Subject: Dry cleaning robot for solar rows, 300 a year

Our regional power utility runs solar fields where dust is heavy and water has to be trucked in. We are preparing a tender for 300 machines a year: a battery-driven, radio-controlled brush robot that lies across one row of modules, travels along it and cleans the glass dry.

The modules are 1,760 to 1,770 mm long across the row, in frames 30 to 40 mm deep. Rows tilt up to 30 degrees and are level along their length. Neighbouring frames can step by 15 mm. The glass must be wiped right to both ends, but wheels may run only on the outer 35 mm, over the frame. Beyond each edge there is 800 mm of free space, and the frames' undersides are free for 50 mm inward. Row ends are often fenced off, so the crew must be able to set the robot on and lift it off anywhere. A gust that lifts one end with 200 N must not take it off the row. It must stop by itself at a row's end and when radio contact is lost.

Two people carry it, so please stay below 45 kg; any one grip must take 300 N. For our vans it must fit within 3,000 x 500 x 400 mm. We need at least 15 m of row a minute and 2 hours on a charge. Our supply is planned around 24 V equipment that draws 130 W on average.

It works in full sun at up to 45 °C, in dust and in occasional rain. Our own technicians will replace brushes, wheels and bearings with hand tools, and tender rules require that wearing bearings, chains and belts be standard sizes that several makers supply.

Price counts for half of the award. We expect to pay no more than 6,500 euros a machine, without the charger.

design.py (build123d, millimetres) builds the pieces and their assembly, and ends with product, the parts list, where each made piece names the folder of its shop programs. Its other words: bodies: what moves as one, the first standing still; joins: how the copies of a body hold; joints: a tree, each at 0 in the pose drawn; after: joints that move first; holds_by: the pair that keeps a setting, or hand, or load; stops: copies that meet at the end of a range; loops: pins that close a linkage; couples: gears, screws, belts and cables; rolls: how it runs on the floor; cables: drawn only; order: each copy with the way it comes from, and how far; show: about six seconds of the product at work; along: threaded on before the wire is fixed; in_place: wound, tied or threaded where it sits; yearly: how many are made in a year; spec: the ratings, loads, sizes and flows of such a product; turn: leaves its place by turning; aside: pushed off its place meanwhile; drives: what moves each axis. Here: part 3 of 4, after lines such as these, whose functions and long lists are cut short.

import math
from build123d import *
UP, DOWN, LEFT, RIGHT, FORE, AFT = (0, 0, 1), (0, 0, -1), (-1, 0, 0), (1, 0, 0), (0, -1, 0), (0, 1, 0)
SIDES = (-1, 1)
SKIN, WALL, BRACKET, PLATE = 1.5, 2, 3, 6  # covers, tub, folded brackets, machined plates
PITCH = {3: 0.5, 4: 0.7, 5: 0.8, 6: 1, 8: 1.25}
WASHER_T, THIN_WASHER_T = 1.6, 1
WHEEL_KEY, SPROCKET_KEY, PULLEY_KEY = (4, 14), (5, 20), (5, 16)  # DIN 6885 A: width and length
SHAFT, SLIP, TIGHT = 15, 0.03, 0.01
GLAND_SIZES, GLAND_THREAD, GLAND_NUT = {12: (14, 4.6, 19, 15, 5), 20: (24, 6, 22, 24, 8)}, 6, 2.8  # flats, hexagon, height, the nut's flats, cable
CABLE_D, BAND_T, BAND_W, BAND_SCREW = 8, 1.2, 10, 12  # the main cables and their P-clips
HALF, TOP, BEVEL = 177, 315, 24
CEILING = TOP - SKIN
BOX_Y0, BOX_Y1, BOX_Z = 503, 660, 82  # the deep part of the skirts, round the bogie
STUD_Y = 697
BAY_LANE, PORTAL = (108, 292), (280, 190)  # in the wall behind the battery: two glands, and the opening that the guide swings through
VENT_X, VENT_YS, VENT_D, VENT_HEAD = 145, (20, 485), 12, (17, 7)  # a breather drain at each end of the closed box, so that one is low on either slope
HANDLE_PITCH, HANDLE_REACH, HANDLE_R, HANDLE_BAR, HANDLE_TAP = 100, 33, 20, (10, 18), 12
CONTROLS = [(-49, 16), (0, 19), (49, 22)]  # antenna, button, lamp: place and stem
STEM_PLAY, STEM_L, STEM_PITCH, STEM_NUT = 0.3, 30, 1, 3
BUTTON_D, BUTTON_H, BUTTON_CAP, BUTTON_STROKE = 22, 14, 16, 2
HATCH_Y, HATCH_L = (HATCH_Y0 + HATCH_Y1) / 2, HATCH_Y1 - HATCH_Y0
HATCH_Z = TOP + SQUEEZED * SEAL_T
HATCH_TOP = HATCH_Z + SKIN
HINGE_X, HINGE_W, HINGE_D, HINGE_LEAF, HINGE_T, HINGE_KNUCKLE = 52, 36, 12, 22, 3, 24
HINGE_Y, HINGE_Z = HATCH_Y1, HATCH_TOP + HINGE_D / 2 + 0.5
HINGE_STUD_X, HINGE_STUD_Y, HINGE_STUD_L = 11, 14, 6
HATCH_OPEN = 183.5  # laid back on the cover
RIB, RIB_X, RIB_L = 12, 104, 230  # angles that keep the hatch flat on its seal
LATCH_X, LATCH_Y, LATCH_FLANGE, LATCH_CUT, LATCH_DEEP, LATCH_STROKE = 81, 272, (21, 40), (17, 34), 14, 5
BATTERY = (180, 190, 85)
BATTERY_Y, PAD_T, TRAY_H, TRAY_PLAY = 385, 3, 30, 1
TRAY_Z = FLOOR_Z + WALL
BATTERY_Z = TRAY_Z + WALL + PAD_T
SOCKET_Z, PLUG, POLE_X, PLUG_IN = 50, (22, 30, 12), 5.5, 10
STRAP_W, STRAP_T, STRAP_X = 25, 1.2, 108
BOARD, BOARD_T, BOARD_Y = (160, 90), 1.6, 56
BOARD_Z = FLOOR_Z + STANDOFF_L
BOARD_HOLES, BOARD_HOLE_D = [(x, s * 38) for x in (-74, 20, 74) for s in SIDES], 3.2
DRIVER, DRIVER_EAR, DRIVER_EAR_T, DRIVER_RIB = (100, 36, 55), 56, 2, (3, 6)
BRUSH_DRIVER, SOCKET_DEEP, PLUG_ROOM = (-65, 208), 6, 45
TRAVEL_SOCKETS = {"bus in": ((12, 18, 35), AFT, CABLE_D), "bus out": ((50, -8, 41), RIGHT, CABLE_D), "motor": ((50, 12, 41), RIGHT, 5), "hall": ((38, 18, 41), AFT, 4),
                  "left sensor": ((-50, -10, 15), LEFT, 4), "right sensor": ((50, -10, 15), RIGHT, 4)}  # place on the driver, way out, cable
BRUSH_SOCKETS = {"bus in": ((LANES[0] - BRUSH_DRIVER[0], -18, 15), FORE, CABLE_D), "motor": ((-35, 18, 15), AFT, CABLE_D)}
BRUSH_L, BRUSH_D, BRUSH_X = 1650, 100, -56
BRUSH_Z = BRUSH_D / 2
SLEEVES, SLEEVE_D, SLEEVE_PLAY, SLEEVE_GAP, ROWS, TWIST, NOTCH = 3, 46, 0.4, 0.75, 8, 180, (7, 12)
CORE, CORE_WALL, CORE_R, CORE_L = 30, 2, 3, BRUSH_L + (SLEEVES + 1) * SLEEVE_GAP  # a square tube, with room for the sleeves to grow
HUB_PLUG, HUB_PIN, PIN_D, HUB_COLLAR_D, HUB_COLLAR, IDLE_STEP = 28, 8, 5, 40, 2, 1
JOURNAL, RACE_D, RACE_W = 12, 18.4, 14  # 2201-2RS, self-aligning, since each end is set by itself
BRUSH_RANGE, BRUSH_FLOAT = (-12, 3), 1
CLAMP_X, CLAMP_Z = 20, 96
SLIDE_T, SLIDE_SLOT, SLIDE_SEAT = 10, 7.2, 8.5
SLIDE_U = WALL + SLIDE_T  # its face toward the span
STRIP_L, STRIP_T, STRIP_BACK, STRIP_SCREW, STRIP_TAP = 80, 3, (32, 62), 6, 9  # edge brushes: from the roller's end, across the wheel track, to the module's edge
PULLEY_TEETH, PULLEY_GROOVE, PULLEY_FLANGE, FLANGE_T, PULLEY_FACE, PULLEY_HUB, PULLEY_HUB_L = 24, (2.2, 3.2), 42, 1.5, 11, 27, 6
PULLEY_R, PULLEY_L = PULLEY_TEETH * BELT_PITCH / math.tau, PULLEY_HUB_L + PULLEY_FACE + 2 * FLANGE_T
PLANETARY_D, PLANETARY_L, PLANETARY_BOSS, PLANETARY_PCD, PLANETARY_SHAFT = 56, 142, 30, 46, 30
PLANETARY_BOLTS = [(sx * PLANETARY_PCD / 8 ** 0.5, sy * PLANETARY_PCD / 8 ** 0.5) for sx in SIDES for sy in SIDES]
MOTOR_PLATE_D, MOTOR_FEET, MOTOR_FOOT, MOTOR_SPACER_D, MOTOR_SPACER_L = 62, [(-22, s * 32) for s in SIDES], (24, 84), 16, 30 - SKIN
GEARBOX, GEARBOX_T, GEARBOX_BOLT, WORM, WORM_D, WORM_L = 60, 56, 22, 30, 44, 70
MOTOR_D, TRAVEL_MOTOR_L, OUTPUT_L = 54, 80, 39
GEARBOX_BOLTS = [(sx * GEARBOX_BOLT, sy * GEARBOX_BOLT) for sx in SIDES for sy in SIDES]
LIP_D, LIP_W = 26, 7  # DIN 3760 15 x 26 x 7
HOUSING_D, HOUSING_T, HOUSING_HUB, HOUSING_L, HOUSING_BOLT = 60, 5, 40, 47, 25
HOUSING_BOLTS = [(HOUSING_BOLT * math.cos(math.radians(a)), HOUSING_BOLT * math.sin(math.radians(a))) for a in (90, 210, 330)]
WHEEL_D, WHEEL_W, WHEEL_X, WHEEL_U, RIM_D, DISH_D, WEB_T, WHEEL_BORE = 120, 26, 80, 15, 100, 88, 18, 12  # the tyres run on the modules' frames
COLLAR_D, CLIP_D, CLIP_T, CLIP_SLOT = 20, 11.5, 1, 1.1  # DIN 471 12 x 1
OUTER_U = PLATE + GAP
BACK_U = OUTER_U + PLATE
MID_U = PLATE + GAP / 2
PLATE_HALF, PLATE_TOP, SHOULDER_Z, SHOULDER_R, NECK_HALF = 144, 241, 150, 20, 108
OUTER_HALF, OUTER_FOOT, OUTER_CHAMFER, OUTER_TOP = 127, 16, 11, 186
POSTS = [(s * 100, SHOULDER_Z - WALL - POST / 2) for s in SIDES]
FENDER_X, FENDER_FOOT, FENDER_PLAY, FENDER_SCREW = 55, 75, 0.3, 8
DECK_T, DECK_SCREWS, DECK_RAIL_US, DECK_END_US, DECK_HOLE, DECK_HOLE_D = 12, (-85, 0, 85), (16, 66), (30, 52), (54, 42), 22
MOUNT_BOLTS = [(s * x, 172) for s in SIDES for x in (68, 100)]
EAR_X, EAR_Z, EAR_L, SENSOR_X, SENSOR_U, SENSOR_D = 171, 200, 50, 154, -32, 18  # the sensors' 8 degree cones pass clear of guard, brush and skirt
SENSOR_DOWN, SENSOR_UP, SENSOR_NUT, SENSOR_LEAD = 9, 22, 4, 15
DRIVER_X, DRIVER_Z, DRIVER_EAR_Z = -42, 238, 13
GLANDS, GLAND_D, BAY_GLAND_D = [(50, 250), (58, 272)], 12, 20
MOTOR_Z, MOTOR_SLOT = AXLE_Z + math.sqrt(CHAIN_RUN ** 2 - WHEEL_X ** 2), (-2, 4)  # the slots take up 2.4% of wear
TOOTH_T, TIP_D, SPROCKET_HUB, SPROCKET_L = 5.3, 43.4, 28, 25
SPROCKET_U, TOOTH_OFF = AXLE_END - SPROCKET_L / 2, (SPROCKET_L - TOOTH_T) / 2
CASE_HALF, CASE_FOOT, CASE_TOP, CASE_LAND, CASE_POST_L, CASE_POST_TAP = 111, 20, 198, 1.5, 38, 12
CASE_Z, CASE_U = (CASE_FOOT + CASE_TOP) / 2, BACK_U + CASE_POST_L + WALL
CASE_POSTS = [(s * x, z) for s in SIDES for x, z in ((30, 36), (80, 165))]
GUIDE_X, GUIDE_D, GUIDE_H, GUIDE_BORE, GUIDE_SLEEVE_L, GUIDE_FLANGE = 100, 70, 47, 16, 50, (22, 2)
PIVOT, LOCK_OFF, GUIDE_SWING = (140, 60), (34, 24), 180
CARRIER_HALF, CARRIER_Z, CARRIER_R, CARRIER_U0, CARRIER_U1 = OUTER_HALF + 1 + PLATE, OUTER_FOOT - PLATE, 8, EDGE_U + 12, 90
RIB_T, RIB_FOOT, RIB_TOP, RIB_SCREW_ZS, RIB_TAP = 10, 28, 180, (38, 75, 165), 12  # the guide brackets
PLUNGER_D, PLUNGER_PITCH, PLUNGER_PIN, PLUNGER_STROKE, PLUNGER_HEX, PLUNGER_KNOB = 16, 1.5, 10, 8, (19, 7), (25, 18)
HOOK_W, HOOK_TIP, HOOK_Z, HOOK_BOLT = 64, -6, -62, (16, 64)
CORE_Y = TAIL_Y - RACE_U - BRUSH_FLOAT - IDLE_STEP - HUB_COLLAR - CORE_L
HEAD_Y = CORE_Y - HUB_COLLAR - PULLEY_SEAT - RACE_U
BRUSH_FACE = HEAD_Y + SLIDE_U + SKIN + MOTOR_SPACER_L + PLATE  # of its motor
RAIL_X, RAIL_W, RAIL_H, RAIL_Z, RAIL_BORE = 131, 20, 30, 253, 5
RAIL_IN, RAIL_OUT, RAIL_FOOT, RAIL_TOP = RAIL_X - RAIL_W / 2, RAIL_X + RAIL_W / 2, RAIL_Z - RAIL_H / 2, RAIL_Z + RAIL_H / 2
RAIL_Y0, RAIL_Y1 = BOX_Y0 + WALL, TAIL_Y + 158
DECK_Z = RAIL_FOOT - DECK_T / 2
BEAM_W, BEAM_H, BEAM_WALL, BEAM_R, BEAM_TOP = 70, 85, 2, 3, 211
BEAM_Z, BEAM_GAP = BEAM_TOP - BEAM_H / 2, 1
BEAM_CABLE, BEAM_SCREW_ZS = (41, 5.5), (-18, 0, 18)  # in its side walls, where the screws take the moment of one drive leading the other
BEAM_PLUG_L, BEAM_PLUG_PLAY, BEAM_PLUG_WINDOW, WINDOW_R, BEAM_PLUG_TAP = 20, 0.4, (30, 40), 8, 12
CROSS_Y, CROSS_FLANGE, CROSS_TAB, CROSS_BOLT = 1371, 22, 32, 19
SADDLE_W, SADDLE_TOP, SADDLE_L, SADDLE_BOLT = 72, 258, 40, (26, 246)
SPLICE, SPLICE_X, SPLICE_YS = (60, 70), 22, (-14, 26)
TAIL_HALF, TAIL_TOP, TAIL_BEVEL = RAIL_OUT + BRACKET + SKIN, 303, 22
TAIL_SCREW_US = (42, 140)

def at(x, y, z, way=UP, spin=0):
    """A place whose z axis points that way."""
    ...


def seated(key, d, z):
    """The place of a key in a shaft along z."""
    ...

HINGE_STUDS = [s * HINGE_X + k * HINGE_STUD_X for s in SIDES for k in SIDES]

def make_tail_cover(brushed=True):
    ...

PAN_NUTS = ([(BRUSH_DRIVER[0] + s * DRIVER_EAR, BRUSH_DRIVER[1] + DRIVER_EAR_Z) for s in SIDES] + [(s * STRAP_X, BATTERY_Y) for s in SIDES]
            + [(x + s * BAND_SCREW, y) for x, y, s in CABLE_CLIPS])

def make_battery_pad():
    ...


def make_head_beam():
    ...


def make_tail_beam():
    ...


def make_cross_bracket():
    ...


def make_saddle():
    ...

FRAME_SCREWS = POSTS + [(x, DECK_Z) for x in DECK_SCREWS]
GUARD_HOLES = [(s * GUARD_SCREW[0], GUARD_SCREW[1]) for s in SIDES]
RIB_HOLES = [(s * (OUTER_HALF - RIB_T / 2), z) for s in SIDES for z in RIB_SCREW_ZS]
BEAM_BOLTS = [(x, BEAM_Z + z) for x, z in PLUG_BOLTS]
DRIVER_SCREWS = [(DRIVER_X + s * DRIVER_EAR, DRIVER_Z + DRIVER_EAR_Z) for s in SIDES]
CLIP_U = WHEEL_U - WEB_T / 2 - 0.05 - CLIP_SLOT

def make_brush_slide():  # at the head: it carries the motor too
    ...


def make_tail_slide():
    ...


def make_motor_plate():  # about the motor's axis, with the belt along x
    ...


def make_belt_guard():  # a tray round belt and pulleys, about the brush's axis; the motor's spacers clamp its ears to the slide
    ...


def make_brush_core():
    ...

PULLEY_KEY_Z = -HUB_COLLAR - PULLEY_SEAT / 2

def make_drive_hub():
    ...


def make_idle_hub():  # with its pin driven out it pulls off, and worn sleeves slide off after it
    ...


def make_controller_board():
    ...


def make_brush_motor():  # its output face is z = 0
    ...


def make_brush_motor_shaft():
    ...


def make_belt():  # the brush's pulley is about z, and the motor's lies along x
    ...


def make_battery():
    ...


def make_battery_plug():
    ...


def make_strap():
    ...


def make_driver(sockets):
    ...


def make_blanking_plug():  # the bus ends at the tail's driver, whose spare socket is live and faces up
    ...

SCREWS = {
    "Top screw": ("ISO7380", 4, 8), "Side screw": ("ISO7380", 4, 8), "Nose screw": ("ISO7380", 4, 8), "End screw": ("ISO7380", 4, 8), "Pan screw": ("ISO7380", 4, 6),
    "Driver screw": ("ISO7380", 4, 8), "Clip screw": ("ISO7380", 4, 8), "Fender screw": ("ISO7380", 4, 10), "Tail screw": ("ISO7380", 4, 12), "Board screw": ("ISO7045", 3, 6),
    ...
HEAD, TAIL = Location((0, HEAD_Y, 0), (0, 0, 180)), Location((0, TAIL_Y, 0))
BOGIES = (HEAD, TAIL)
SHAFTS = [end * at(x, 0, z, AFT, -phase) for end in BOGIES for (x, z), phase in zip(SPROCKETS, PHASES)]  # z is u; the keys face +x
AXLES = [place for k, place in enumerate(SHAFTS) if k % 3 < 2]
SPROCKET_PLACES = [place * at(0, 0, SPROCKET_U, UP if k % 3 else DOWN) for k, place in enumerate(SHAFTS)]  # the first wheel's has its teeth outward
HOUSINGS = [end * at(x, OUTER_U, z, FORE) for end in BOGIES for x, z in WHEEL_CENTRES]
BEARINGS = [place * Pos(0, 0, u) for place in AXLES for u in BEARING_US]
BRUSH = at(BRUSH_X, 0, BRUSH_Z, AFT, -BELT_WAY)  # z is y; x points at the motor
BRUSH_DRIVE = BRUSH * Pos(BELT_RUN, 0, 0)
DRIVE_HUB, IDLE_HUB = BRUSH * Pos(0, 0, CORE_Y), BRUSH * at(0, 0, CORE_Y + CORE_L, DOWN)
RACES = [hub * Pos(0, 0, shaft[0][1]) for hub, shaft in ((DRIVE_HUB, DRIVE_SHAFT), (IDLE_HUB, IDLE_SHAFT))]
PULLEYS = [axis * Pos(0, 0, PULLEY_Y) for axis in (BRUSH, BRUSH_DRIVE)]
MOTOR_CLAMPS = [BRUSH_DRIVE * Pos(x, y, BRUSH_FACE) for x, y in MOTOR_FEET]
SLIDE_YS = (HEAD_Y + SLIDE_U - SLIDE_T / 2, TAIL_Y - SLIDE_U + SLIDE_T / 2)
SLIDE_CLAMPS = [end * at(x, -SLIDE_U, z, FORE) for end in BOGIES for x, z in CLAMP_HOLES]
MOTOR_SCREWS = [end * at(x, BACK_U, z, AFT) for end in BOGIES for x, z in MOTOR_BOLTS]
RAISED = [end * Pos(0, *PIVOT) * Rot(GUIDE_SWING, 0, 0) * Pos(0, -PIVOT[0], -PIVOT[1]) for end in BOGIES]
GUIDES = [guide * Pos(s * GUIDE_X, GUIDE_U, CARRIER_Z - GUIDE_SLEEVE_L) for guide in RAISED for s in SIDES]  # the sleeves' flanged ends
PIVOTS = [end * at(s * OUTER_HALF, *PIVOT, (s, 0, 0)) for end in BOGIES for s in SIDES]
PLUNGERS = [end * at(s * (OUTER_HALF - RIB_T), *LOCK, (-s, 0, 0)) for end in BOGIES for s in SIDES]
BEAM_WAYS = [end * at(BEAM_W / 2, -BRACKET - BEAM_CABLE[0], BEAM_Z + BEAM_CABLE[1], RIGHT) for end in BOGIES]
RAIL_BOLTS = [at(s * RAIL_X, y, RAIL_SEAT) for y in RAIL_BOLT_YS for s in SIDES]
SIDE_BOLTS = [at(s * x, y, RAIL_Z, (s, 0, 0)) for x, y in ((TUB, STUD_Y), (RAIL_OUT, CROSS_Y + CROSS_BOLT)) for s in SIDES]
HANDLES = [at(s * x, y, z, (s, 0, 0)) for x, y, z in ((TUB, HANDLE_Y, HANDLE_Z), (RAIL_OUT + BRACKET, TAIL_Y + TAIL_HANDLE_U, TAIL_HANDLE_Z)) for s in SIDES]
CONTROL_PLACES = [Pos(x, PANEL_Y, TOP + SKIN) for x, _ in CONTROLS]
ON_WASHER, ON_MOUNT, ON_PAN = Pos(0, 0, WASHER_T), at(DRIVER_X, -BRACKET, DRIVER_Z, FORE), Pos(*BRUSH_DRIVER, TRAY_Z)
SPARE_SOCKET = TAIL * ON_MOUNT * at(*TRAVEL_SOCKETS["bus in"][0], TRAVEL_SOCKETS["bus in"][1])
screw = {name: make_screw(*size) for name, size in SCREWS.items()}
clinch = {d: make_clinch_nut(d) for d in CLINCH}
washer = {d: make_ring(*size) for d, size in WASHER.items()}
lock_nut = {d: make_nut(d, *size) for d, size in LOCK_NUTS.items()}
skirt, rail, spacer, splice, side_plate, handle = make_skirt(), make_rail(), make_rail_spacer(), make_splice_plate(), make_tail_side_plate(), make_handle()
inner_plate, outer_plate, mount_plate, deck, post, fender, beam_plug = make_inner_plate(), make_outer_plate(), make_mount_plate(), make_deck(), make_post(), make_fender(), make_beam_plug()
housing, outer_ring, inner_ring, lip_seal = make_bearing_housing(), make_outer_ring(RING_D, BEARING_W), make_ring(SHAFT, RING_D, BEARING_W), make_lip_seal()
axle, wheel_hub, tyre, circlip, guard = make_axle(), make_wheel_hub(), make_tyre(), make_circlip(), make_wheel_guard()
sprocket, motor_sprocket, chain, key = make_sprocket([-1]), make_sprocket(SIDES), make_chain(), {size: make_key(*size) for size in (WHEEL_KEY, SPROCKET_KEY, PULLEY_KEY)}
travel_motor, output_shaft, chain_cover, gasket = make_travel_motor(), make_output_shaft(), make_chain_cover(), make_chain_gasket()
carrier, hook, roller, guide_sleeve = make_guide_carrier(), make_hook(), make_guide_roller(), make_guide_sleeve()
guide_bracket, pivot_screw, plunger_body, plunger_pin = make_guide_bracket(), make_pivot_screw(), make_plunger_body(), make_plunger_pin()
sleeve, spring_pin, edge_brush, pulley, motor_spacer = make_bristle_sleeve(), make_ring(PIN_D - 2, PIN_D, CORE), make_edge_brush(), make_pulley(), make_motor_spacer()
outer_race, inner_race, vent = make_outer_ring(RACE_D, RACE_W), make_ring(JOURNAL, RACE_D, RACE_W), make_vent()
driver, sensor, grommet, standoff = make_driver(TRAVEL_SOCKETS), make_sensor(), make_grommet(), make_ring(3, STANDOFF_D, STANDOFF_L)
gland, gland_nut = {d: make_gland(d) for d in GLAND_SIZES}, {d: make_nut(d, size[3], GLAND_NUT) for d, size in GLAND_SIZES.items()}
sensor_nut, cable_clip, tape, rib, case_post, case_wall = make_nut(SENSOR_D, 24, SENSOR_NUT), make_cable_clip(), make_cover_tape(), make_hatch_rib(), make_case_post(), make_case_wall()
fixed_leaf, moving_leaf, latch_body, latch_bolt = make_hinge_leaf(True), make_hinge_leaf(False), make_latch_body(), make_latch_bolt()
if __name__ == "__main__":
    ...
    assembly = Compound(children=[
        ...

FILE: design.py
        *[at(s * RIB_X, HATCH_Y, HATCH_Z, UP, 90 - 90 * s) * rib for s in SIDES],  # Hatch rib
        *[Pos(s * HINGE_X, HINGE_Y, HINGE_Z) * fixed_leaf for s in SIDES],  # Fixed leaf
        *[Pos(s * HINGE_X, HINGE_Y, HINGE_Z) * moving_leaf for s in SIDES],  # Moving leaf
        *[at(x, HINGE_Y + s * HINGE_STUD_Y, z, DOWN) * lock_nut[3] for s, z in ((1, CEILING), (-1, HATCH_Z)) for x in HINGE_STUDS],  # Hinge nut
        *[Pos(s * LATCH_X, LATCH_Y, HATCH_TOP) * latch_body for s in SIDES],  # Latch body
        *[Pos(s * LATCH_X, LATCH_Y, HATCH_TOP) * latch_bolt for s in SIDES],  # Latch bolt
        *[place * handle for place in HANDLES],  # Handle
        *[place * at(s * HANDLE_PITCH / 2, 0, -BRACKET, DOWN) * screw["Handle screw"] for place in HANDLES for s in SIDES],  # Handle screw
        Pos(0, BATTERY_Y, TRAY_Z + WALL) * make_battery_pad(),  # Battery pad-1
        Pos(0, BATTERY_Y, BATTERY_Z) * make_battery(),  # Battery-1
        Pos(0, BATTERY_Y - BATTERY[1] / 2, BATTERY_Z + SOCKET_Z) * make_battery_plug(),  # Battery plug-1
        Pos(0, BATTERY_Y, TRAY_Z) * make_strap(),  # Battery strap-1
        *[at(x, y, TRAY_Z + t) * screw["Pan screw"] for (x, y), t in zip(PAN_NUTS, 2 * [DRIVER_EAR_T] + 2 * [STRAP_T] + 3 * [2 * BAND_T])],  # Pan screw
        Pos(0, BOARD_Y, BOARD_Z) * make_controller_board(),  # Controller board-1
        *[at(x, BOARD_Y + y, BOARD_Z + BOARD_T) * screw["Board screw"] for x, y in BOARD_HOLES],  # Board screw
        *[end * ON_MOUNT * driver for end in BOGIES],  # Travel driver
        SPARE_SOCKET * make_blanking_plug(),  # Blanking plug-1
        ON_PAN * make_driver(BRUSH_SOCKETS),  # Brush driver-1
        *[Pos(s * RAIL_X, RAIL_Y0, RAIL_Z) * rail for s in SIDES],  # Rail
        *[at(s * RAIL_X, BOX_Y0, RAIL_Z, FORE) * screw["Rail end screw"] for s in SIDES],  # Rail end screw
        *[at(s * RAIL_OUT, STUD_Y, RAIL_Z, (s, 0, 0)) * spacer for s in SIDES],  # Rail spacer
        *[at(s * RAIL_IN, STUD_Y, RAIL_Z, (-s, 0, 0)) * screw["Skirt bolt"] for s in SIDES],  # Skirt bolt
        *[at(s * (RAIL_IN - BRACKET), CROSS_Y + CROSS_BOLT, RAIL_Z, (-s, 0, 0)) * screw["Cross bolt"] for s in SIDES],  # Cross bolt
        *[place * washer[6] for place in SIDE_BOLTS],  # Side washer
        *[place * ON_WASHER * lock_nut[6] for place in SIDE_BOLTS],  # Rail nut
        *[place * washer[6] for place in RAIL_BOLTS],  # Rail washer
        *[place * ON_WASHER * screw["Rail screw"] for place in RAIL_BOLTS],  # Rail screw
        HEAD * Pos(0, -BRACKET, BEAM_Z) * make_head_beam(),  # Head beam-1
        TAIL * Pos(0, -BRACKET, BEAM_Z) * make_tail_beam(),  # Tail beam-1
        *[end * at(s * BEAM_W / 2, -BRACKET - BEAM_PLUG_L / 2, BEAM_Z + z, (s, 0, 0)) * screw["Beam screw"] for end in BOGIES for s in SIDES for z in BEAM_SCREW_ZS],  # Beam screw
        *[Pos(0, CROSS_Y + sum(SPLICE_YS) / 2, z) * splice for z in (BEAM_TOP - BEAM_H + BEAM_WALL, BEAM_TOP - BEAM_WALL - PLATE)],  # Splice plate
        *[at(s * SPLICE_X, CROSS_Y + y, BEAM_TOP - BEAM_H, DOWN) * screw["Splice screw"] for y in SPLICE_YS for s in SIDES],  # Splice screw
        *[at(s * SPLICE_X, CROSS_Y + SPLICE_YS[0], BEAM_TOP) * screw["Splice screw"] for s in SIDES],  # Splice screw
        *[at(s * SPLICE_X, CROSS_Y + SPLICE_YS[1], BEAM_TOP + BRACKET) * screw["Saddle foot screw"] for s in SIDES],  # Saddle foot screw
        Pos(0, CROSS_Y, 0) * make_cross_bracket(),  # Cross bracket-1
        Pos(0, CROSS_Y, 0) * make_saddle(),  # Saddle-1
        *[at(s * SADDLE_BOLT[0], CROSS_Y + 2 * BRACKET, SADDLE_BOLT[1], AFT) * clinch[5] for s in SIDES],  # Saddle nut
        *[at(s * SADDLE_BOLT[0], CROSS_Y, SADDLE_BOLT[1], FORE) * screw["Saddle screw"] for s in SIDES],  # Saddle screw
        TAIL * make_tail_cover(),  # Tail cover-1
        *[TAIL * Pos(x, 0, 0) * side_plate for x in (-RAIL_OUT - BRACKET, RAIL_OUT)],  # Tail side plate
        *[TAIL * at(s * (RAIL_OUT + BRACKET), u, DECK_Z, (s, 0, 0)) * screw["Side plate screw"] for s in SIDES for u in DECK_END_US],  # Side plate screw
        *[TAIL * at(s * TAIL_HALF, u, RAIL_Z, (s, 0, 0)) * screw["Tail screw"] for s in SIDES for u in TAIL_SCREW_US],  # Tail screw
        *[end * inner_plate for end in BOGIES],  # Inner plate
        *[end * Pos(0, OUTER_U, 0) * outer_plate for end in BOGIES],  # Outer plate
        *[end * Pos(0, MID_U, DECK_Z) * deck for end in BOGIES],  # Deck
        *[end * Pos(x, MID_U, z) * post for end in BOGIES for x, z in POSTS],  # Post
        *[end * at(x, u, z, way) * screw["Frame screw"] for end in BOGIES for u, way in ((0, FORE), (BACK_U, AFT)) for x, z in FRAME_SCREWS],  # Frame screw
        *[end * Location((0, MID_U, 0), (0, 0, turn)) * fender for end in BOGIES for turn in (180, 0)],  # Fender
        *[end * at(x, MID_U + s * FENDER_SCREW, SHOULDER_Z) * screw["Fender screw"] for end in BOGIES for x, _ in POSTS for s in SIDES],  # Fender screw
        *[end * guard for end in BOGIES],  # Wheel guard
        *[end * at(x, -WALL, z, FORE) * screw["Guard screw"] for end in BOGIES for x, z in GUARD_HOLES],  # Guard screw
        *[end * mount_plate for end in BOGIES],  # Mount plate
        *[end * at(x, -BRACKET, z, FORE) * screw["Mount screw"] for end in BOGIES for x, z in MOUNT_BOLTS],  # Mount screw
        *[end * at(0, -BRACKET, BEAM_Z, FORE) * beam_plug for end in BOGIES],  # Beam plug
        *[end * at(x, PLATE, z, AFT) * screw["Plug screw"] for end in BOGIES for x, z in BEAM_BOLTS],  # Plug screw
        *[end * at(x, 0, z, AFT) * clinch[4] for end in BOGIES for x, z in DRIVER_SCREWS],  # Driver nut
        *[end * at(x, -BRACKET - DRIVER_EAR_T, z, FORE) * screw["Driver screw"] for end in BOGIES for x, z in DRIVER_SCREWS],  # Driver screw
        *[end * at(x, -BRACKET, z, FORE) * gland[GLAND_D] for end in BOGIES for x, z in GLANDS],  # Gland
        *[end * at(x, 0, z, AFT) * gland_nut[GLAND_D] for end in BOGIES for x, z in GLANDS],  # Gland nut
        *[end * at(s * SENSOR_X, SENSOR_U, EAR_Z, UP, 30) * sensor for end in BOGIES for s in SIDES],  # Edge sensor
        *[end * at(s * SENSOR_X, SENSOR_U, EAR_Z - BRACKET, DOWN, 30) * sensor_nut for end in BOGIES for s in SIDES],  # Sensor nut
        *[place * housing for place in HOUSINGS],  # Bearing housing

        *[place * Pos(x, y, HOUSING_T) * screw["Housing screw"] for place in HOUSINGS for x, y in HOUSING_BOLTS],  # Housing screw
        *[place * outer_ring for place in BEARINGS],  # Outer ring
        *[place * inner_ring for place in BEARINGS],  # Inner ring
        *[place * Pos(0, 0, HOUSING_L - LIP_W) * lip_seal for place in HOUSINGS],  # Lip seal
        *[place * axle for place in AXLES],  # Axle
        *[place * seated(WHEEL_KEY, WHEEL_BORE, WHEEL_U) * key[WHEEL_KEY] for place in AXLES],  # Wheel key
        *[place * Pos(0, 0, WHEEL_U) * wheel_hub for place in AXLES],  # Wheel hub
        *[place * Pos(0, 0, WHEEL_U) * tyre for place in AXLES],  # Tyre
        *[place * Pos(0, 0, CLIP_U + CLIP_SLOT - CLIP_T) * circlip for place in AXLES],  # Circlip
        *[end * at(0, OUTER_U, MOTOR_Z, AFT, 180) * travel_motor for end in BOGIES],  # Travel motor
        *[place * Pos(0, 0, OUTER_U) * output_shaft for place in SHAFTS[2::3]],  # Travel motor shaft
        *[place * washer[5] for place in MOTOR_SCREWS],  # Motor washer
        *[place * Pos(0, 0, THIN_WASHER_T) * screw["Motor screw"] for place in MOTOR_SCREWS],  # Motor screw
        *[place * seated(SPROCKET_KEY, SHAFT, SPROCKET_U) * key[SPROCKET_KEY] for place in SHAFTS],  # Sprocket key
        *[place * sprocket for k, place in enumerate(SPROCKET_PLACES) if k % 3 < 2],  # Sprocket
        *[place * motor_sprocket for place in SPROCKET_PLACES[2::3]],  # Motor sprocket
        *[place * at(0, (SHAFT - SLIP) / 2 + SCREWS["Set screw"][2], 0, AFT) * screw["Set screw"] for place in SPROCKET_PLACES],  # Set screw
        *[end * Pos(0, SPROCKET_U, 0) * Rot(0, 0, turn) * at(0, -TOOTH_OFF, 0, FORE) * chain for end in BOGIES for turn in (180, 0)],  # Chain
        *[end * Pos(0, BACK_U, 0) * gasket for end in BOGIES],  # Chain gasket
        *[end * Pos(x, BACK_U + CASE_POST_L / 2, z) * case_post for end in BOGIES for x, z in CASE_POSTS],  # Case post
        *[end * at(x, OUTER_U, z, FORE) * screw["Case screw"] for end in BOGIES for x, z in CASE_POSTS],  # Case screw
        *[end * Pos(0, CASE_U, 0) * chain_cover for end in BOGIES],  # Chain cover
        *[end * Location((0, CASE_U - WALL, CASE_Z), (0, turn, 0)) * case_wall for end in BOGIES for turn in (0, 180)],  # Case wall
        *[end * at(x, CASE_U, z, AFT) * screw["Cover screw"] for end in BOGIES for x, z in CASE_POSTS],  # Cover screw
        *[end * Pos(x, 0, 0) * guide_bracket for end in BOGIES for x in (-OUTER_HALF, OUTER_HALF - RIB_T)],  # Guide bracket
        *[end * at(x, OUTER_U, z, FORE) * screw["Bracket screw"] for end in BOGIES for x, z in RIB_HOLES],  # Bracket screw
        *[place * pivot_screw for place in PIVOTS],  # Pivot screw
        *[place * plunger_body for place in PLUNGERS],  # Plunger body
        *[place * plunger_pin for place in PLUNGERS],  # Plunger pin
        *[guide * carrier for guide in RAISED],  # Guide carrier
        *[guide * hook for guide in RAISED],  # Hook
        *[guide * at(s * HOOK_BOLT[0], HOOK_BOLT[1], CARRIER_Z + PLATE) * screw["Hook screw"] for guide in RAISED for s in SIDES],  # Hook screw
        *[guide * at(s * HOOK_BOLT[0], HOOK_BOLT[1], CARRIER_Z - BRACKET, DOWN) * lock_nut[5] for guide in RAISED for s in SIDES],  # Hook nut
        *[place * Pos(0, 0, GUIDE_SLEEVE_L + PLATE) * screw["Guide bolt"] for place in GUIDES],  # Guide bolt
        *[place * at(0, 0, 0, DOWN) * washer[8] for place in GUIDES],  # Guide washer
        *[place * at(0, 0, -WASHER_T, DOWN) * lock_nut[8] for place in GUIDES],  # Guide nut
        *[place * guide_sleeve for place in GUIDES],  # Guide sleeve
        *[place * Pos(0, 0, (GUIDE_FLANGE[1] + GUIDE_SLEEVE_L - GUIDE_H) / 2) * roller for place in GUIDES],  # Guide roller
        at(BRUSH_X, SLIDE_YS[0] + SLIDE_T / 2, BRUSH_Z, FORE) * make_brush_slide(),  # Brush slide-1
        at(BRUSH_X, SLIDE_YS[1] + SLIDE_T / 2, BRUSH_Z, FORE) * make_tail_slide(),  # Tail slide-1
        *[place * washer[6] for place in SLIDE_CLAMPS],  # Slide washer
        *[place * ON_WASHER * screw["Slide screw"] for place in SLIDE_CLAMPS],  # Slide screw
        *[Pos(0, y, 0) * edge_brush for y in SLIDE_YS],  # Edge brush
        *[at(0, y, BRUSH_Z + s * STRIP_SCREW, RIGHT) * screw["Edge brush screw"] for y in SLIDE_YS for s in SIDES],  # Edge brush screw
        BRUSH * Pos(0, 0, HEAD_Y + SLIDE_U) * make_belt_guard(),  # Belt guard-1
        *[place * Pos(0, 0, -PLATE - MOTOR_SPACER_L) * motor_spacer for place in MOTOR_CLAMPS],  # Motor spacer
        *[place * washer[6] for place in MOTOR_CLAMPS],  # Spacer washer
        *[place * ON_WASHER * screw["Spacer screw"] for place in MOTOR_CLAMPS],  # Spacer screw
        BRUSH_DRIVE * Pos(0, 0, BRUSH_FACE - PLATE) * make_motor_plate(),  # Motor plate-1
        BRUSH_DRIVE * Pos(0, 0, BRUSH_FACE) * make_brush_motor(),  # Brush motor-1
        BRUSH_DRIVE * Pos(0, 0, BRUSH_FACE) * make_brush_motor_shaft(),  # Brush motor shaft-1
        *[BRUSH_DRIVE * at(x, y, BRUSH_FACE - PLATE, DOWN) * screw["Brush motor screw"] for x, y in PLANETARY_BOLTS],  # Brush motor screw
        *[axis * seated(PULLEY_KEY, SHAFT, CORE_Y + PULLEY_KEY_Z) * key[PULLEY_KEY] for axis in (BRUSH, BRUSH_DRIVE)],  # Brush key
        *[place * pulley for place in PULLEYS],  # Pulley
        *[place * at(0, (SHAFT - SLIP) / 2 + SCREWS["Hub screw"][2], PULLEY_HUB_L / 2, AFT) * screw["Hub screw"] for place in PULLEYS],  # Hub screw
        PULLEYS[0] * Pos(0, 0, PULLEY_L - FLANGE_T - PULLEY_FACE / 2) * make_belt(),  # Belt-1
        DRIVE_HUB * make_drive_hub(),  # Drive hub-1
        IDLE_HUB * make_idle_hub(),  # Idle hub-1
        *[place * outer_race for place in RACES],  # Brush outer ring
        *[place * inner_race for place in RACES],  # Brush inner ring
        DRIVE_HUB * make_brush_core(),  # Brush core-1
        *[hub * at(0, -CORE / 2, HUB_PIN, AFT) * spring_pin for hub in (DRIVE_HUB, IDLE_HUB)],  # Spring pin
        *[DRIVE_HUB * Pos(0, 0, SLEEVE_GAP + k * (BRUSH_L / SLEEVES + SLEEVE_GAP)) * sleeve for k in range(SLEEVES)],  # Bristle sleeve
    ])

# ---------------------------------------------------------------- the product

WHITE, BLACK, ORANGE, BRIGHT, STEEL = "#f1f1f0 paint", "#17181a paint", "#f0981e paint", "aluminium", "stainless steel"
SHEET, BAR, PROFILE = "aluminium 5052-H32", "aluminium 6061-T6", "aluminium 6063-T6"
MADE = {
    (SHEET, WHITE): ["Top cover", "Nose cover", "Tail cover", "Hatch"],
    (SHEET, ORANGE): ["Control plate"],
    (SHEET, BLACK): ["End plate", "Skirt", "Pan", "Bay wall", "Rear bulkhead", "Cover bearer", "Nose tub", "Nose frame", "Battery tray", "Fender", "Chain cover", "Case wall"],
    (SHEET, "#17181a"): ["Wheel guard", "Guide carrier"],
    (SHEET, BRIGHT): ["Mount plate", "Cross bracket", "Saddle", "Tail side plate"],
    (PROFILE, BRIGHT): ["Rail", "Hatch rib", "Head beam", "Tail beam", "Brush core"],
    (BAR, "#17181a"): ["Inner plate", "Outer plate", "Guide bracket", "Brush slide", "Tail slide"],
    (BAR, BRIGHT): ["Splice plate", "Beam plug", "Deck", "Post", "Case post", "Rail spacer", "Bearing housing", "Wheel hub", "Drive hub", "Idle hub", "Motor plate", "Motor spacer"],
    ("stainless steel 304", STEEL): ["Hook"],
    ("stainless steel 303", STEEL): ["Axle"],
    ("rubber EPDM", "black rubber"): ["Tyre"],
    ("foam", "black foam"): ["Hatch seal", "Battery pad", "Chain gasket"],
    ("FR4", "green"): ["Controller board"],
    (SHEET, "#1c1c1e"): ["Belt guard"],
}
STANDARD = {
    **{f"{kind} M{d}x{length}": [name for name, size in SCREWS.items() if size == (kind, d, length)] for kind, d, length in SCREWS.values()},
    "CLINCH M4": ["Top nut", "Side nut", "Nose nut", "End nut", "Pan nut", "Driver nut"], "CLINCH M5": ["Saddle nut"],
    "STANDOFF M3x10": ["Standoff"], "ISO10511 M3": ["Hinge nut"], "ISO7040 M5": ["Hook nut"], "ISO7040 M6": ["Rail nut"], "ISO7040 M8": ["Guide nut"],
    "ISO7089 M5": ["Motor washer"], "ISO7089 M6": ["Rail washer", "Spacer washer", "Slide washer", "Side washer"], "ISO7089 M8": ["Guide washer"],
}


def thread(d, start, end, male=False, pitch=None):
    return {"male": male, "d": d, "pitch": pitch or PITCH[d], "from": list(start), "to": list(end)}


def unit(bought, material, finish, grams, *threads):
    return {"bought": bought, "material": material, "finish": finish, "grams": grams, **({"threads": list(threads)} if threads else {})}


def stem(d, length=STEM_L, pitch=STEM_PITCH):
    return thread(d, (0, 0, 0), (0, 0, -length), True, pitch)


def ring_nut(name, d, high, grams, pitch=STEM_PITCH):
    return unit(f"{name} M{d} x {pitch}", "brass", "nickel", grams, thread(d, (0, 0, 0), (0, 0, high), False, pitch))


def hinge_studs(y, z):
    return [thread(3, (s * HINGE_STUD_X, y, z), (s * HINGE_STUD_X, y, z - HINGE_STUD_L), True) for s in SIDES]


def parallel_key(width, length):
    return unit(f"parallel key DIN 6885 A {width} x {width} x {length}", "steel C45", "steel", round(0.0074 * width * width * length, 1))


SET_SCREW_THREAD = thread(5, (0, SPROCKET_HUB / 2, 0), (0, SHAFT / 2, 0))
TRAVEL_MOTOR, BRUSH_MOTOR = "brushless worm gear motor 24 V 80 W, 45:1, with Hall sensors", "brushless planetary gear motor 56 mm, 24 V 100 W, 10:1, with Hall sensors"
TORQUE_HINGE, LATCH = "torque hinge 36 x 44, 0.8 N m, M3 studs", "flush snap-in slide latch 21 x 40, sprung, sealed, grip 5"
GUIDE_ROLLER = "ribbed guide roller 70 x 47, rubber on a nylon hub, with its flanged sleeve for M8"
PLUNGER = "short stainless index plunger M16 x 1.5 x 10, hardened pin 10, travel 8, with rest position"
BRUSH_BEARING = "self-aligning ball bearing 2201-2RS, 12 x 32 x 14, stainless"
BUTTON, LAMP = "latching push button 19 mm, 24 V 3 A, red light ring", "signal lamp 35 mm dome, LED 24 V 1 W"
UNITS = {
    "Travel motor": unit(TRAVEL_MOTOR, "aluminium A380", "dark grey paint", 1450, *[thread(5, (x, y, 0), (x, y, -10)) for x, y in GEARBOX_BOLTS]),
    "Travel motor shaft": unit(TRAVEL_MOTOR, "steel C45", "steel", 150),
    "Brush motor": unit(BRUSH_MOTOR, "aluminium A380", BLACK, 1600, *[thread(5, (x, y, 0), (x, y, 10)) for x, y in PLANETARY_BOLTS]),
    "Brush motor shaft": unit(BRUSH_MOTOR, "steel C45", "steel", 80),
    "Travel driver": unit("sealed brushless motor driver 24 V 10 A, RS-485, enable input, two sensor inputs", "aluminium 6063-T6", "#d9dbd6 paint", 220),
    "Blanking plug": unit("keyed blanking plug for the driver's bus socket, 11 mm, IP67", "PA6", "#d9dbd6 plastic", 1),
    "Brush driver": unit("sealed brushless motor driver 24 V 10 A, RS-485, enable input", "aluminium 6063-T6", "#d9dbd6 paint", 220),
    "Battery": unit("LiFePO4 battery pack 25.6 V 12 Ah, with 30 A protection board and thermistor", "ABS", "dark blue plastic", 3000),
    "Battery plug": unit("XT90 keyed plug 40 A", "PA6", "yellow plastic", 15),
    "Battery strap": {**unit("webbing strap 25 mm with cam buckle and eyelets", "fabric", "black fabric", 40), "flexible": True},
    "Edge sensor": unit("ultrasonic proximity sensor M18, 24 V, 30 to 300 mm", "brass", "nickel", 35, thread(SENSOR_D, (0, 0, 0), (0, 0, -SENSOR_DOWN), True, STEM_PITCH)),
    "Sensor nut": ring_nut("panel nut", SENSOR_D, SENSOR_NUT, 8),
    "Antenna": unit("puck antenna 2.4 GHz, 35 mm, M16 stem", "ABS", "#1c1c1e plastic", 40, stem(CONTROLS[0][1])),
    "Power button": unit(BUTTON, "aluminium 6061-T6", BRIGHT, 25, stem(CONTROLS[1][1])),
    "Button cap": {**unit(BUTTON, "aluminium 6061-T6", BRIGHT, 4), "inside": "#e0482c plastic"},
    "Lamp base": unit(LAMP, "PC", "#1c1c1e plastic", 25, stem(CONTROLS[2][1])),
    "Lamp dome": unit(LAMP, "PC", "white plastic", 10),
    **{f"{name} nut": ring_nut("panel nut", d, STEM_NUT, 3) for name, (_, d) in zip(("Antenna", "Button", "Lamp"), CONTROLS)},
    "Gland": unit("brass cable gland M12 x 1.5, cable 3 to 6.5 mm, IP68", "brass", "nickel", 15, stem(GLAND_D, GLAND_THREAD, 1.5)),
    "Gland nut": ring_nut("gland lock nut", GLAND_D, GLAND_NUT, 1.5, 1.5),
    "Bay gland": unit("split cable gland M20 x 1.5, for a finished lead of 8 mm, IP66", "PA6", "black plastic", 12, stem(BAY_GLAND_D, GLAND_THREAD, 1.5)),
    "Bay gland nut": ring_nut("gland lock nut", BAY_GLAND_D, GLAND_NUT, 4, 1.5),
    "Vent": unit("breather drain plug M12 x 1.5, IP66", "PA6", "black plastic", 3, stem(VENT_D, GLAND_THREAD, 1.5)),
    "Vent nut": ring_nut("castellated drain nut", VENT_D, GLAND_NUT, 1.5, 1.5),  # water passes under it through slots
    "Grommet": {**unit("rubber grommet for a 30 mm hole, 30 x 24, 2 mm panel", "rubber", "black rubber", 4.2), "flexible": True},
    "Cable clip": {**unit("nylon P-clip 8 mm, 10 wide, M4, black", "PA6", "black plastic", 0.8), "flexible": True},
    **{name: unit(f"self-adhesive sealing tape 15 x 6, soft closed-cell EPDM foam, {length} long", "foam", "black foam", length / 100)
       for name, length in (("Cover tape", 380), ("Nose tape", 120), ("Bay tape", 350))},
    "Handle": unit("bow handle, 100 centres, M5", "aluminium 6063-T6", ORANGE, 85, *[thread(5, (s * HANDLE_PITCH / 2, 0, 0), (s * HANDLE_PITCH / 2, 0, HANDLE_TAP)) for s in SIDES]),
    "Fixed leaf": unit(TORQUE_HINGE, "zinc", WHITE, 22, *hinge_studs(HINGE_STUD_Y, TOP - HINGE_Z)),
    "Moving leaf": unit(TORQUE_HINGE, "zinc", WHITE, 26, *hinge_studs(-HINGE_STUD_Y, HATCH_TOP - HINGE_Z)),
    "Latch body": unit(LATCH, "PA6", "#1c1c1e plastic", 5),
    "Latch bolt": unit(LATCH, "PA6", "#2c2f36 plastic", 4),
    "Sprocket": unit("sprocket 06B-1, 13 teeth, bore 15 with keyway", "steel C45", "blackened steel", 105, SET_SCREW_THREAD),
    "Motor sprocket": unit("double sprocket for two 06B-1 chains, 13 teeth, bore 15 with keyway", "steel C45", "blackened steel", 125, SET_SCREW_THREAD),
    "Chain": unit("roller chain 06B-1, 40 links", "steel C45", "nickel", 156),
    "Wheel key": parallel_key(*WHEEL_KEY), "Sprocket key": parallel_key(*SPROCKET_KEY), "Brush key": parallel_key(*PULLEY_KEY),
    "Circlip": unit("shaft circlip DIN 471 12 x 1", "stainless spring steel 301", STEEL, 0.5),
    "Lip seal": unit("rotary shaft seal 15 x 26 x 7", "rubber NBR", "black rubber", 5.5),
    "Spring pin": unit("spring pin ISO 8752 5 x 30", "stainless spring steel 301", STEEL, 3),
    "Guide sleeve": unit(GUIDE_ROLLER, "stainless steel 304", STEEL, 60),
    "Guide roller": unit(GUIDE_ROLLER, "PA6", "black rubber", 170),
    "Pivot screw": unit("low-head shoulder screw 10 x 8, M8, stainless, blackened", "stainless steel 304", "blackened steel", 13, stem(8, RIB_T, PITCH[8])),
    "Plunger body": unit(PLUNGER, "stainless steel 303", STEEL, 22, stem(PLUNGER_D, RIB_T, PLUNGER_PITCH)),
    "Plunger pin": unit(PLUNGER, "stainless steel 420", "black plastic", 28),
    "Pulley": unit("timing pulley HTD 5M, 24 teeth, 9 mm belt, bore 15 with keyway", "aluminium 6061-T6", BRIGHT, 38, thread(4, (0, PULLEY_HUB / 2, PULLEY_HUB_L / 2), (0, SHAFT / 2, PULLEY_HUB_L / 2))),
    "Belt": {**unit("timing belt HTD 5M, 9 wide, endless, 300 long, 60 teeth", "rubber", "black rubber", 9), "flexible": True},
    "Brush outer ring": unit(BRUSH_BEARING, "stainless steel 420", STEEL, 38),
    "Brush inner ring": unit(BRUSH_BEARING, "stainless steel 420", STEEL, 16),
    "Bristle sleeve": unit("slide-on spiral brush sleeve 100 x 550, square bore 30, antistatic nylon bristle", "PP-GF30", "black plastic", 480),
    "Edge brush": unit("strip brush 80 long, antistatic nylon bristle 32 high, on an aluminium back", "PA6", "black plastic", 22),
}


def copies(name, *numbers):
    return [f"{name}-{n}" for n in numbers]


def batch(name, size, k=0):
    """The k-th run of that many copies."""
    return copies(name, *range(k * size + 1, (k + 1) * size + 1))


def pairs(firsts, seconds, how):
    """Each of the first copies with its share of the second."""
    return [[a, seconds[k * len(seconds) // len(firsts)], how] for k, a in enumerate(firsts)]


def toward(place, way=UP):
    return [round(c, 4) for c in (place * Pos(*way)).position - place.position]


def spot(place):
    return [round(c, 2) for c in place.position]


def put(what, way, travel):
    return {"put": what, "from": list(way), "travel": travel}


def group(name, first, *steps):
    return {"group": name, "steps": [{"put": first}, *steps]}


def sideways(name, size, travel, first=0, inward=False):
    """Two runs of copies, one from each side."""
    return [put(batch(name, size, first + k), (-s if inward else s, 0, 0), travel) for k, s in enumerate(SIDES)]


ENDS = ("head", "tail")
WHEELS = [f"{end} {side} wheel" for end in ENDS for side in ("first", "second")]
ROLLERS = [f"{end} {side} guide roller" for end in ENDS for side in ("first", "second")]
LATCHES = ["left latch", "right latch"]
PLUNGER_JOINTS = [f"{end} {side} plunger" for end in ENDS for side in ("first", "second")]
SLIDES = ("Brush slide-1", "Tail slide-1")


def keyed(shaft):
    """What holds the sprocket on that one of the six shafts."""
    return [f"Sprocket key-{shaft + 1}", f"Set screw-{shaft + 1}"]


def bearing(n, way, travel):
    return put([f"Outer ring-{n}", f"Inner ring-{n}"], way, travel)


def wheel_steps(n):
    out, back = toward(AXLES[n - 1]), toward(AXLES[n - 1], DOWN)
    return [group(f"tyre {n}", [f"Wheel hub-{n}"], {"put": [f"Tyre-{n}"], "in_place": "poured"}),  # pressed and cured on the hub
            group(f"axle {n}", [f"Axle-{n}"], bearing(2 * n - 1, back, 50), bearing(2 * n, out, 50)),
            group(f"housing {n}", [f"Bearing housing-{n}"], put([f"@axle {n}"], out, 85), put([f"Lip seal-{n}"], back, 40))]


def bogie_steps(e):
    name, out, back = ENDS[e], toward(BOGIES[e], AFT), toward(BOGIES[e], FORE)
    pair, shafts = (2 * e + 1, 2 * e + 2), range(3 * e + 1, 3 * e + 4)

    def one(piece):
        return [f"{piece}-{e + 1}"]

    return [
        *wheel_steps(pair[0]), *wheel_steps(pair[1]),
        group(f"{name} drive plate", one("Outer plate"), put(batch("Case post", 4, e), out, 10), put(batch("Case screw", 4, e), back, 20),
              put(batch("Guide bracket", 2, e), out, 10), put(batch("Bracket screw", 6, e), back, 20),
              *[put([f"@housing {n}"], back, 45) for n in pair], put(batch("Housing screw", 6, e), back, 14),
              put(one("Travel motor") + one("Travel motor shaft"), back, 45), put(batch("Motor washer", 4, e), out, 5), put(batch("Motor screw", 4, e), out, 20)),
        group(f"{name} mount", one("Mount plate"), put(batch("Driver nut", 2, e), out, 5), put(batch("Gland", 2, e), back, 10), put(batch("Gland nut", 2, e), out, 8),
              put(batch("Edge sensor", 2, e), UP, 12), put(batch("Sensor nut", 2, e), DOWN, 10)),
        group(f"{name} chain cover", one("Chain cover"), *[put([wall], back, 10) for wall in batch("Case wall", 2, e)]),
        group(f"{name} guide", one("Guide carrier"), put(one("Hook"), UP, 10), put(batch("Hook screw", 2, e), DOWN, 24), put(batch("Hook nut", 2, e), UP, 14),
              put(batch("Guide bolt", 2, e), DOWN, 75), *[put([f"Guide sleeve-{n}", f"Guide roller-{n}"], UP, 70) for n in pair],
              put(batch("Guide washer", 2, e), UP, 18), put(batch("Guide nut", 2, e), UP, 18)),
        group(f"{name} bogie", one("Inner plate"), put(batch("Post", 2, e), out, 10), put(one("Deck"), out, 10), put(batch("Frame screw", 5, 2 * e), back, 20),
              put([f"@{name} mount"], back, 10), put(batch("Mount screw", 4, e), back, 14), put(one("Beam plug"), back, 10), put(batch("Plug screw", 4, e), out, 30),
              *[put([f"Fender-{n}"], out, 75) for n in pair], put(batch("Fender screw", 4, e), UP, 14),
              put([f"@{name} drive plate"], out, 80), put(batch("Frame screw", 5, 2 * e + 1), out, 20),
              put(batch("Wheel key", 2, e), DOWN, 8), *[put([f"@tyre {n}"], back, 30) for n in pair], put(batch("Circlip", 2, e), back, 10),
              put(one("Wheel guard"), DOWN, 20), put(batch("Guard screw", 2, e), back, 12),
              *[put([f"Sprocket key-{n}"], toward(SHAFTS[n - 1], RIGHT), 8) for n in shafts], put(batch("Sprocket", 2, e) + one("Motor sprocket"), out, 30),
              *[put([f"Set screw-{n}"], toward(SPROCKET_PLACES[n - 1], AFT), 10) for n in shafts], *[{"put": [f"Chain-{n}"], "in_place": "wound"} for n in pair[::-1]],
              put(one("Chain gasket"), out, 120), put([f"@{name} chain cover"], out, 120), put(batch("Cover screw", 4, e), out, 16),
              put([f"@{name} guide"], out, 120), *[put([f"Pivot screw-{n}"], toward(PIVOTS[n - 1]), 22) for n in pair],
              *[put([f"Plunger body-{n}", f"Plunger pin-{n}"], toward(PLUNGERS[n - 1]), 22) for n in pair],
              put(one("Travel driver"), back, 10), put(batch("Driver screw", 2, e), back, 12)),
    ]


def beam_steps(e):
    return [*[put(batch("Beam screw", 3, 2 * e + k), toward(BOGIES[e], (s, 0, 0)), 16) for k, s in enumerate(SIDES)], put([f"Grommet-{e + 4}"], toward(BEAM_WAYS[e]), 8)]


def pulley_steps(n):
    return [put([f"Brush key-{n}"], toward(BRUSH, RIGHT), 8), put([f"Pulley-{n}"], FORE, 40), put([f"Hub screw-{n}"], toward(BRUSH, AFT), 10)]


def hub_steps(n, hub, way):
    return [put([hub], way, HUB_PLUG + 5), put([f"Spring pin-{n}"], toward(BRUSH, AFT), BRUSH_D)]


def race(n, way):
    return put([f"Brush outer ring-{n}", f"Brush inner ring-{n}"], way, 18)


def cable(d, corners, end="frame", place=Location(), finish="black rubber"):
    """A cable through these corners, each bent to three and a half diameters."""
    points = [(place * Pos(*corner)).position for corner in corners]
    ways = [(b - a).normalized() for a, b in zip(points, points[1:])]
    through = [(points[0], ways[0])]
    for corner, a, b in zip(points[1:], ways, ways[1:]):
        lead = 3.5 * d * math.tan(math.radians(a.get_angle(b)) / 2)
        through += [(corner - a * lead, a), (corner + b * lead, b)]
    through.append((points[-1], ways[-1]))
    bodies = ["frame"] * (len(through) - 1) + [end]
    return {"d": d, "finish": finish, "through": [[body, [round(c, 1) for c in p], [round(c, 3) for c in way]] for body, (p, way) in zip(bodies, through)]}


def socket(place, sockets, name, out=-SOCKET_DEEP):
    """The floor of a driver's socket, or a point so far in front of it."""
    point, way, _ = sockets[name]
    return tuple((place * at(*point, way) * Pos(0, 0, out)).position)


def from_driver(name, out, place=Location()):
    return [socket(place * ON_MOUNT, TRAVEL_SOCKETS, name, reach) for reach in (-SOCKET_DEEP, out)]


# Cable ways
BOARD_EDGE, PLUG_Z = BOARD_Y + BOARD[1] / 2, BATTERY_Z + SOCKET_Z
PLUG_END, POLE_Y = (BATTERY_Y - BATTERY[1] / 2 + y for y in (-PLUG[1], PLUG_IN))
TRAVEL_MOTOR_TOP = MOTOR_Z + WORM + MOTOR_D / 2 - 0.7
HEADER_TOP, CLIPPED_X, CLIPPED_Z = BOARD_Z + BOARD_T + 4, RAIL_IN - BAND_T - CABLE_D / 2, TRAY_Z + BAND_T + CABLE_D / 2
BEND_ROOM = PLUG_ROOM + 3.5 * CABLE_D
BRUSH_SOCKET, BRUSH_TURN = (spot(BRUSH_DRIVE * Pos(0, 0, BRUSH_FACE + PLANETARY_L + out)) for out in (-SOCKET_DEEP, BEND_ROOM))
BRUSH_LEAD = (-128, 175)  # x and z of its run beside the motor
BUS_IN = from_driver("bus in", BAY_LANE[1] - DRIVER_Z - DRIVER[1] / 2, HEAD)


def into_beam(e):
    """From a driver's end, round, and in through the beam's side."""
    start, z = from_driver("bus out", BEND_ROOM, BOGIES[e]), BEAM_Z + BEAM_CABLE[1]
    return [*start, (*start[1][:2], z), (0, start[1][1], z)]


def lane(side, y):
    """Through a clip, past the battery, through a gland and over the head's bogie."""
    x, z = side * BAY_LANE[0], BAY_LANE[1]
    return [(x, 290, CLIPPED_Z), (x, 340, CLIPPED_Z), (x, 460, z), (x, y, z)]


def to_motor(name, out, gland):
    """From the driver through a gland and down through the deck."""
    (x, z), start = gland, from_driver(name, out)
    return [*start[:1 + bool(out)], (x, start[0][1], z), (x, DECK_HOLE[1], z), (x, DECK_HOLE[1], TRAVEL_MOTOR_TOP)]


def to_sensor(name, side):
    start, z = socket(ON_MOUNT, TRAVEL_SOCKETS, name), EAR_Z + SENSOR_LEAD
    return [start, (side * 108, *start[1:]), (side * RAIL_X, SENSOR_U, z), (side * (SENSOR_X - SENSOR_D / 2), SENSOR_U, z)]


product = {
    "name": "Solar panel cleaning robot",
    "yearly": 300,
    "pieces": {
        **{name: {"folder": name.lower().replace(" ", "_"), "material": material, "finish": finish} for (material, finish), names in MADE.items() for name in names},
        **{name: {"bought": size, "material": "stainless steel 304", "finish": STEEL} for size, names in STANDARD.items() for name in names},
        **{name: {"bought": "BEARING 6002", "material": "stainless steel 420", "finish": STEEL} for name in ("Outer ring", "Inner ring")},
        "Guard screw": {"bought": "ISO7380 M4x8", "material": "stainless steel 304", "finish": "blackened steel"},
        **UNITS,
    },
    "bodies": {
        "frame": ["Pan-1"],
        **{wheel: [f"{piece}-{k + 1}" for piece in ("Axle", "Wheel key", "Wheel hub", "Tyre", "Circlip", "Sprocket")] + batch("Inner ring", 2, k) + keyed(k + k // 2) for k, wheel in enumerate(WHEELS)},
        **{f"{end} motor shaft": [f"Travel motor shaft-{e + 1}", f"Motor sprocket-{e + 1}"] + keyed(3 * e + 2) for e, end in enumerate(ENDS)},
        **{f"{end} guide": [f"Guide carrier-{e + 1}", f"Hook-{e + 1}"] + [c for piece in ("Hook screw", "Hook nut", "Guide bolt", "Guide sleeve", "Guide washer", "Guide nut") for c in batch(piece, 2, e)]
           for e, end in enumerate(ENDS)},
        **{roller_: [f"Guide roller-{k + 1}"] for k, roller_ in enumerate(ROLLERS)},
        **{plunger: [f"Plunger pin-{k + 1}"] for k, plunger in enumerate(PLUNGER_JOINTS)},
        "head brush slide": [SLIDES[0], "Brush outer ring-1", "Edge brush-1", "Motor plate-1", "Brush motor-1", "Belt-1", "Belt guard-1"] + batch("Brush motor screw", 4)
                            + [c for piece in ("Edge brush screw", "Motor spacer", "Spacer washer", "Spacer screw") for c in batch(piece, 2)],
        "tail brush slide": [SLIDES[1], "Brush outer ring-2", "Edge brush-2"] + batch("Edge brush screw", 2, 1),
        "brush motor shaft": ["Brush motor shaft-1", "Brush key-2", "Pulley-2", "Hub screw-2"],
        "brush": ["Brush core-1", "Brush key-1", "Pulley-1", "Hub screw-1", "Drive hub-1", "Idle hub-1"] + batch("Brush inner ring", 2) + batch("Spring pin", 2) + batch("Bristle sleeve", SLEEVES),
        "hatch": ["Hatch-1", "Hatch seal-1"] + batch("Hatch rib", 2) + batch("Moving leaf", 2) + batch("Hinge nut", 4, 1) + batch("Latch body", 2),
        **{latch: [f"Latch bolt-{k + 1}"] for k, latch in enumerate(LATCHES)},
        "button": ["Button cap-1"],
    },
    "joins": [
        *[[part, skirt_, "weld"] for part in ("Pan-1", "Bay wall-1", "Cover bearer-1", "Rear bulkhead-1", "Nose tub-1") for skirt_ in batch("Skirt", 2)],
        *pairs(["Bay wall-1", "Nose tub-1", "Battery tray-1"], ["Pan-1"], "weld"), ["Nose frame-1", "Nose tub-1", "weld"],
        *pairs(batch("Case wall", 4), batch("Chain cover", 2), "weld"), *pairs(copies("Case wall", 1, 3), copies("Case wall", 2, 4), "weld"),
        *pairs(batch("Top nut", 4), ["Cover bearer-1", "Rear bulkhead-1"], "press"), *pairs(batch("Side nut", 6), batch("Skirt", 2), "press"),
        *pairs(batch("Nose nut", 4) + batch("Standoff", 6), ["Nose tub-1"], "press"), *pairs(batch("End nut", 5), ["Nose frame-1"], "press"),
        *pairs(batch("Pan nut", 7), ["Pan-1"], "press"), *pairs(batch("Saddle nut", 2), ["Saddle-1"], "press"),
        *pairs(batch("Driver nut", 4), batch("Mount plate", 2), "press"), *pairs(batch("Lip seal", 4), batch("Bearing housing", 4), "press"),
        *pairs(batch("Inner ring", 8), batch("Axle", 4), "press"), *pairs(batch("Brush inner ring", 2), ["Drive hub-1", "Idle hub-1"], "press"),
        *pairs(batch("Tyre", 4), batch("Wheel hub", 4), "overmould"), *pairs(batch("Circlip", 4), batch("Axle", 4), "snap"),
        *pairs(batch("Spring pin", 2), ["Drive hub-1", "Idle hub-1"], "press"), *pairs(batch("Spring pin", 2), ["Brush core-1"], "press"),
        ["Drive hub-1", "Brush core-1", "glue"],  # retaining compound, against the belt's pull
        ["Hatch seal-1", "Hatch-1", "glue"], ["Battery pad-1", "Battery tray-1", "glue"],
        *pairs(batch("Hatch rib", 2), ["Hatch-1"], "glue"), *pairs(batch("Cover tape", 3), ["Nose cover-1", "Top cover-1", "Top cover-1"], "glue"),
        *pairs(batch("Nose tape", 2) + batch("Bay tape", 2), ["Nose cover-1", "Top cover-1"], "glue"), *pairs(batch("Chain gasket", 2), batch("Outer plate", 2), "glue"), ["Control plate-1", "Nose cover-1", "glue"],
        *pairs(batch("Latch body", 2), ["Hatch-1"], "snap"), *pairs(batch("Grommet", 5), ["Pan-1"] * 3 + ["Head beam-1", "Tail beam-1"], "snap"),
        ["Battery plug-1", "Battery-1", "press"],  # its sprung contacts hold it, and a hand pulls it out
        ["Blanking plug-1", "Travel driver-2", "press"],
    ],

    # The three motors also slide in their slots; they are set once and clamped, and have no joints here
    "joints": [
        *[{"name": f"{end} travel", "type": "hinge", "on": "frame", "moves": f"{end} motor shaft", "at": spot(SHAFTS[3 * e + 2] * Pos(0, 0, OUTER_U)), "axis": AFT} for e, end in enumerate(ENDS)],
        *[{"name": wheel, "type": "hinge", "on": "frame", "moves": wheel, "at": spot(place * Pos(0, 0, WHEEL_U)), "axis": AFT} for wheel, place in zip(WHEELS, AXLES)],
        *[{"name": f"{end} brush height", "type": "slide", "on": "frame", "moves": f"{end} brush slide", "at": [0, y, CLAMP_Z], "axis": UP, "range": BRUSH_RANGE,
           "holds_by": [f"Slide washer-{2 * e + 1}", SLIDES[e]]} for e, (end, y) in enumerate(zip(ENDS, SLIDE_YS))],
        {"name": "brush drive", "type": "hinge", "on": "head brush slide", "moves": "brush motor shaft", "at": spot(BRUSH_DRIVE * Pos(0, 0, BRUSH_FACE)), "axis": AFT},
        {"name": "brush", "type": "hinge", "on": "head brush slide", "moves": "brush", "at": spot(RACES[0] * Pos(0, 0, RACE_W / 2)), "axis": AFT},
        *[{"name": plunger, "type": "slide", "on": "frame", "moves": plunger, "at": spot(place), "axis": toward(place), "range": [0, PLUNGER_STROKE],
           "holds_by": [f"Plunger body-{k + 1}", f"Plunger pin-{k + 1}"]} for k, (plunger, place) in enumerate(zip(PLUNGER_JOINTS, PLUNGERS))],  # its own spring drives it in
        # A guide is swung down only on the row, outside the modules' edge, where there is no floor
        *[{"name": f"{end} guide", "type": "hinge", "on": "frame", "moves": f"{end} guide", "at": spot(BOGIES[e] * Pos(0, *PIVOT)), "axis": toward(BOGIES[e], LEFT), "range": [0, GUIDE_SWING],
           "after": {plunger: PLUNGER_STROKE for plunger in PLUNGER_JOINTS[2 * e:2 * e + 2]}, "holds_by": [f"Plunger pin-{2 * e + 1}", f"Guide carrier-{e + 1}"]} for e, end in enumerate(ENDS)],
        *[{"name": roller_, "type": "hinge", "on": f"{ENDS[k // 2]} guide", "moves": roller_, "at": spot(GUIDES[k] * Pos(0, 0, GUIDE_SLEEVE_L / 2)), "axis": UP} for k, roller_ in enumerate(ROLLERS)],
        {"name": "hatch", "type": "hinge", "on": "frame", "moves": "hatch", "at": [0, HINGE_Y, HINGE_Z], "axis": LEFT, "range": [0, HATCH_OPEN],
         "after": {latch: LATCH_STROKE for latch in LATCHES}, "holds_by": ["Fixed leaf-1", "Moving leaf-1"]},
        *[{"name": latch, "type": "slide", "on": "hatch", "moves": latch, "at": [s * LATCH_X, LATCH_Y, TOP], "axis": AFT, "range": [0, LATCH_STROKE],
           "holds_by": [f"Latch body-{k + 1}", f"Latch bolt-{k + 1}"]} for k, (s, latch) in enumerate(zip(SIDES, LATCHES))],  # its own spring shuts it
        {"name": "button", "type": "slide", "on": "frame", "moves": "button", "at": spot(CONTROL_PLACES[1]), "axis": DOWN, "range": [0, BUTTON_STROKE], "holds_by": ["Power button-1", "Button cap-1"]},
    ],
    "stops": [
        *[{"joint": f"{end} brush height", "at": z, "between": [SLIDES[e], f"Slide screw-{2 * e + 1}"]} for e, end in enumerate(ENDS) for z in BRUSH_RANGE],
        *[{"joint": f"{end} guide", "at": angle, "between": [f"Guide carrier-{e + 1}", stop]} for e, end in enumerate(ENDS)
          for angle, stop in ((0, f"Guide bracket-{2 * e + 1}"), (GUIDE_SWING, f"Outer plate-{e + 1}"))],
        {"joint": "hatch", "at": 0, "between": ["Hatch seal-1", "Top cover-1"]}, {"joint": "hatch", "at": HATCH_OPEN, "between": ["Latch bolt-1", "Top cover-1"]},
    ],
    "loops": [{"between": ["brush", "tail brush slide"], "at": spot(RACES[1] * Pos(0, 0, RACE_W / 2)), "axis": AFT}],
    "couples": [
        *[{"follows": wheel, "drive": f"{ENDS[k // 2]} travel", "between": [f"Sprocket-{k + 1}", f"Motor sprocket-{k // 2 + 1}"], "belt": f"Chain-{k + 1}"} for k, wheel in enumerate(WHEELS)],
        {"follows": "brush", "drive": "brush drive", "between": batch("Pulley", 2), "belt": "Belt-1"},
    ],
    # No motor has a brake: a row is level along the travel, and the drivers stop the motors electrically
    "drives": [
        *[{"joint": f"{end} travel", "by": [f"Travel motor-{e + 1}", f"Travel motor shaft-{e + 1}"], "rated": 6.3, "peak": 12, "speed": 400, "brake": False} for e, end in enumerate(ENDS)],
        {"joint": "brush drive", "by": ["Brush motor-1", "Brush motor shaft-1"], "rated": 2.5, "peak": 5, "speed": 1800, "brake": False},
    ],
    "rolls": {"along": RIGHT, "wheels": [[wheel, f"Tyre-{k + 1}"] for k, wheel in enumerate(WHEELS)], "driven_by": WHEELS[0]},  # all four are driven
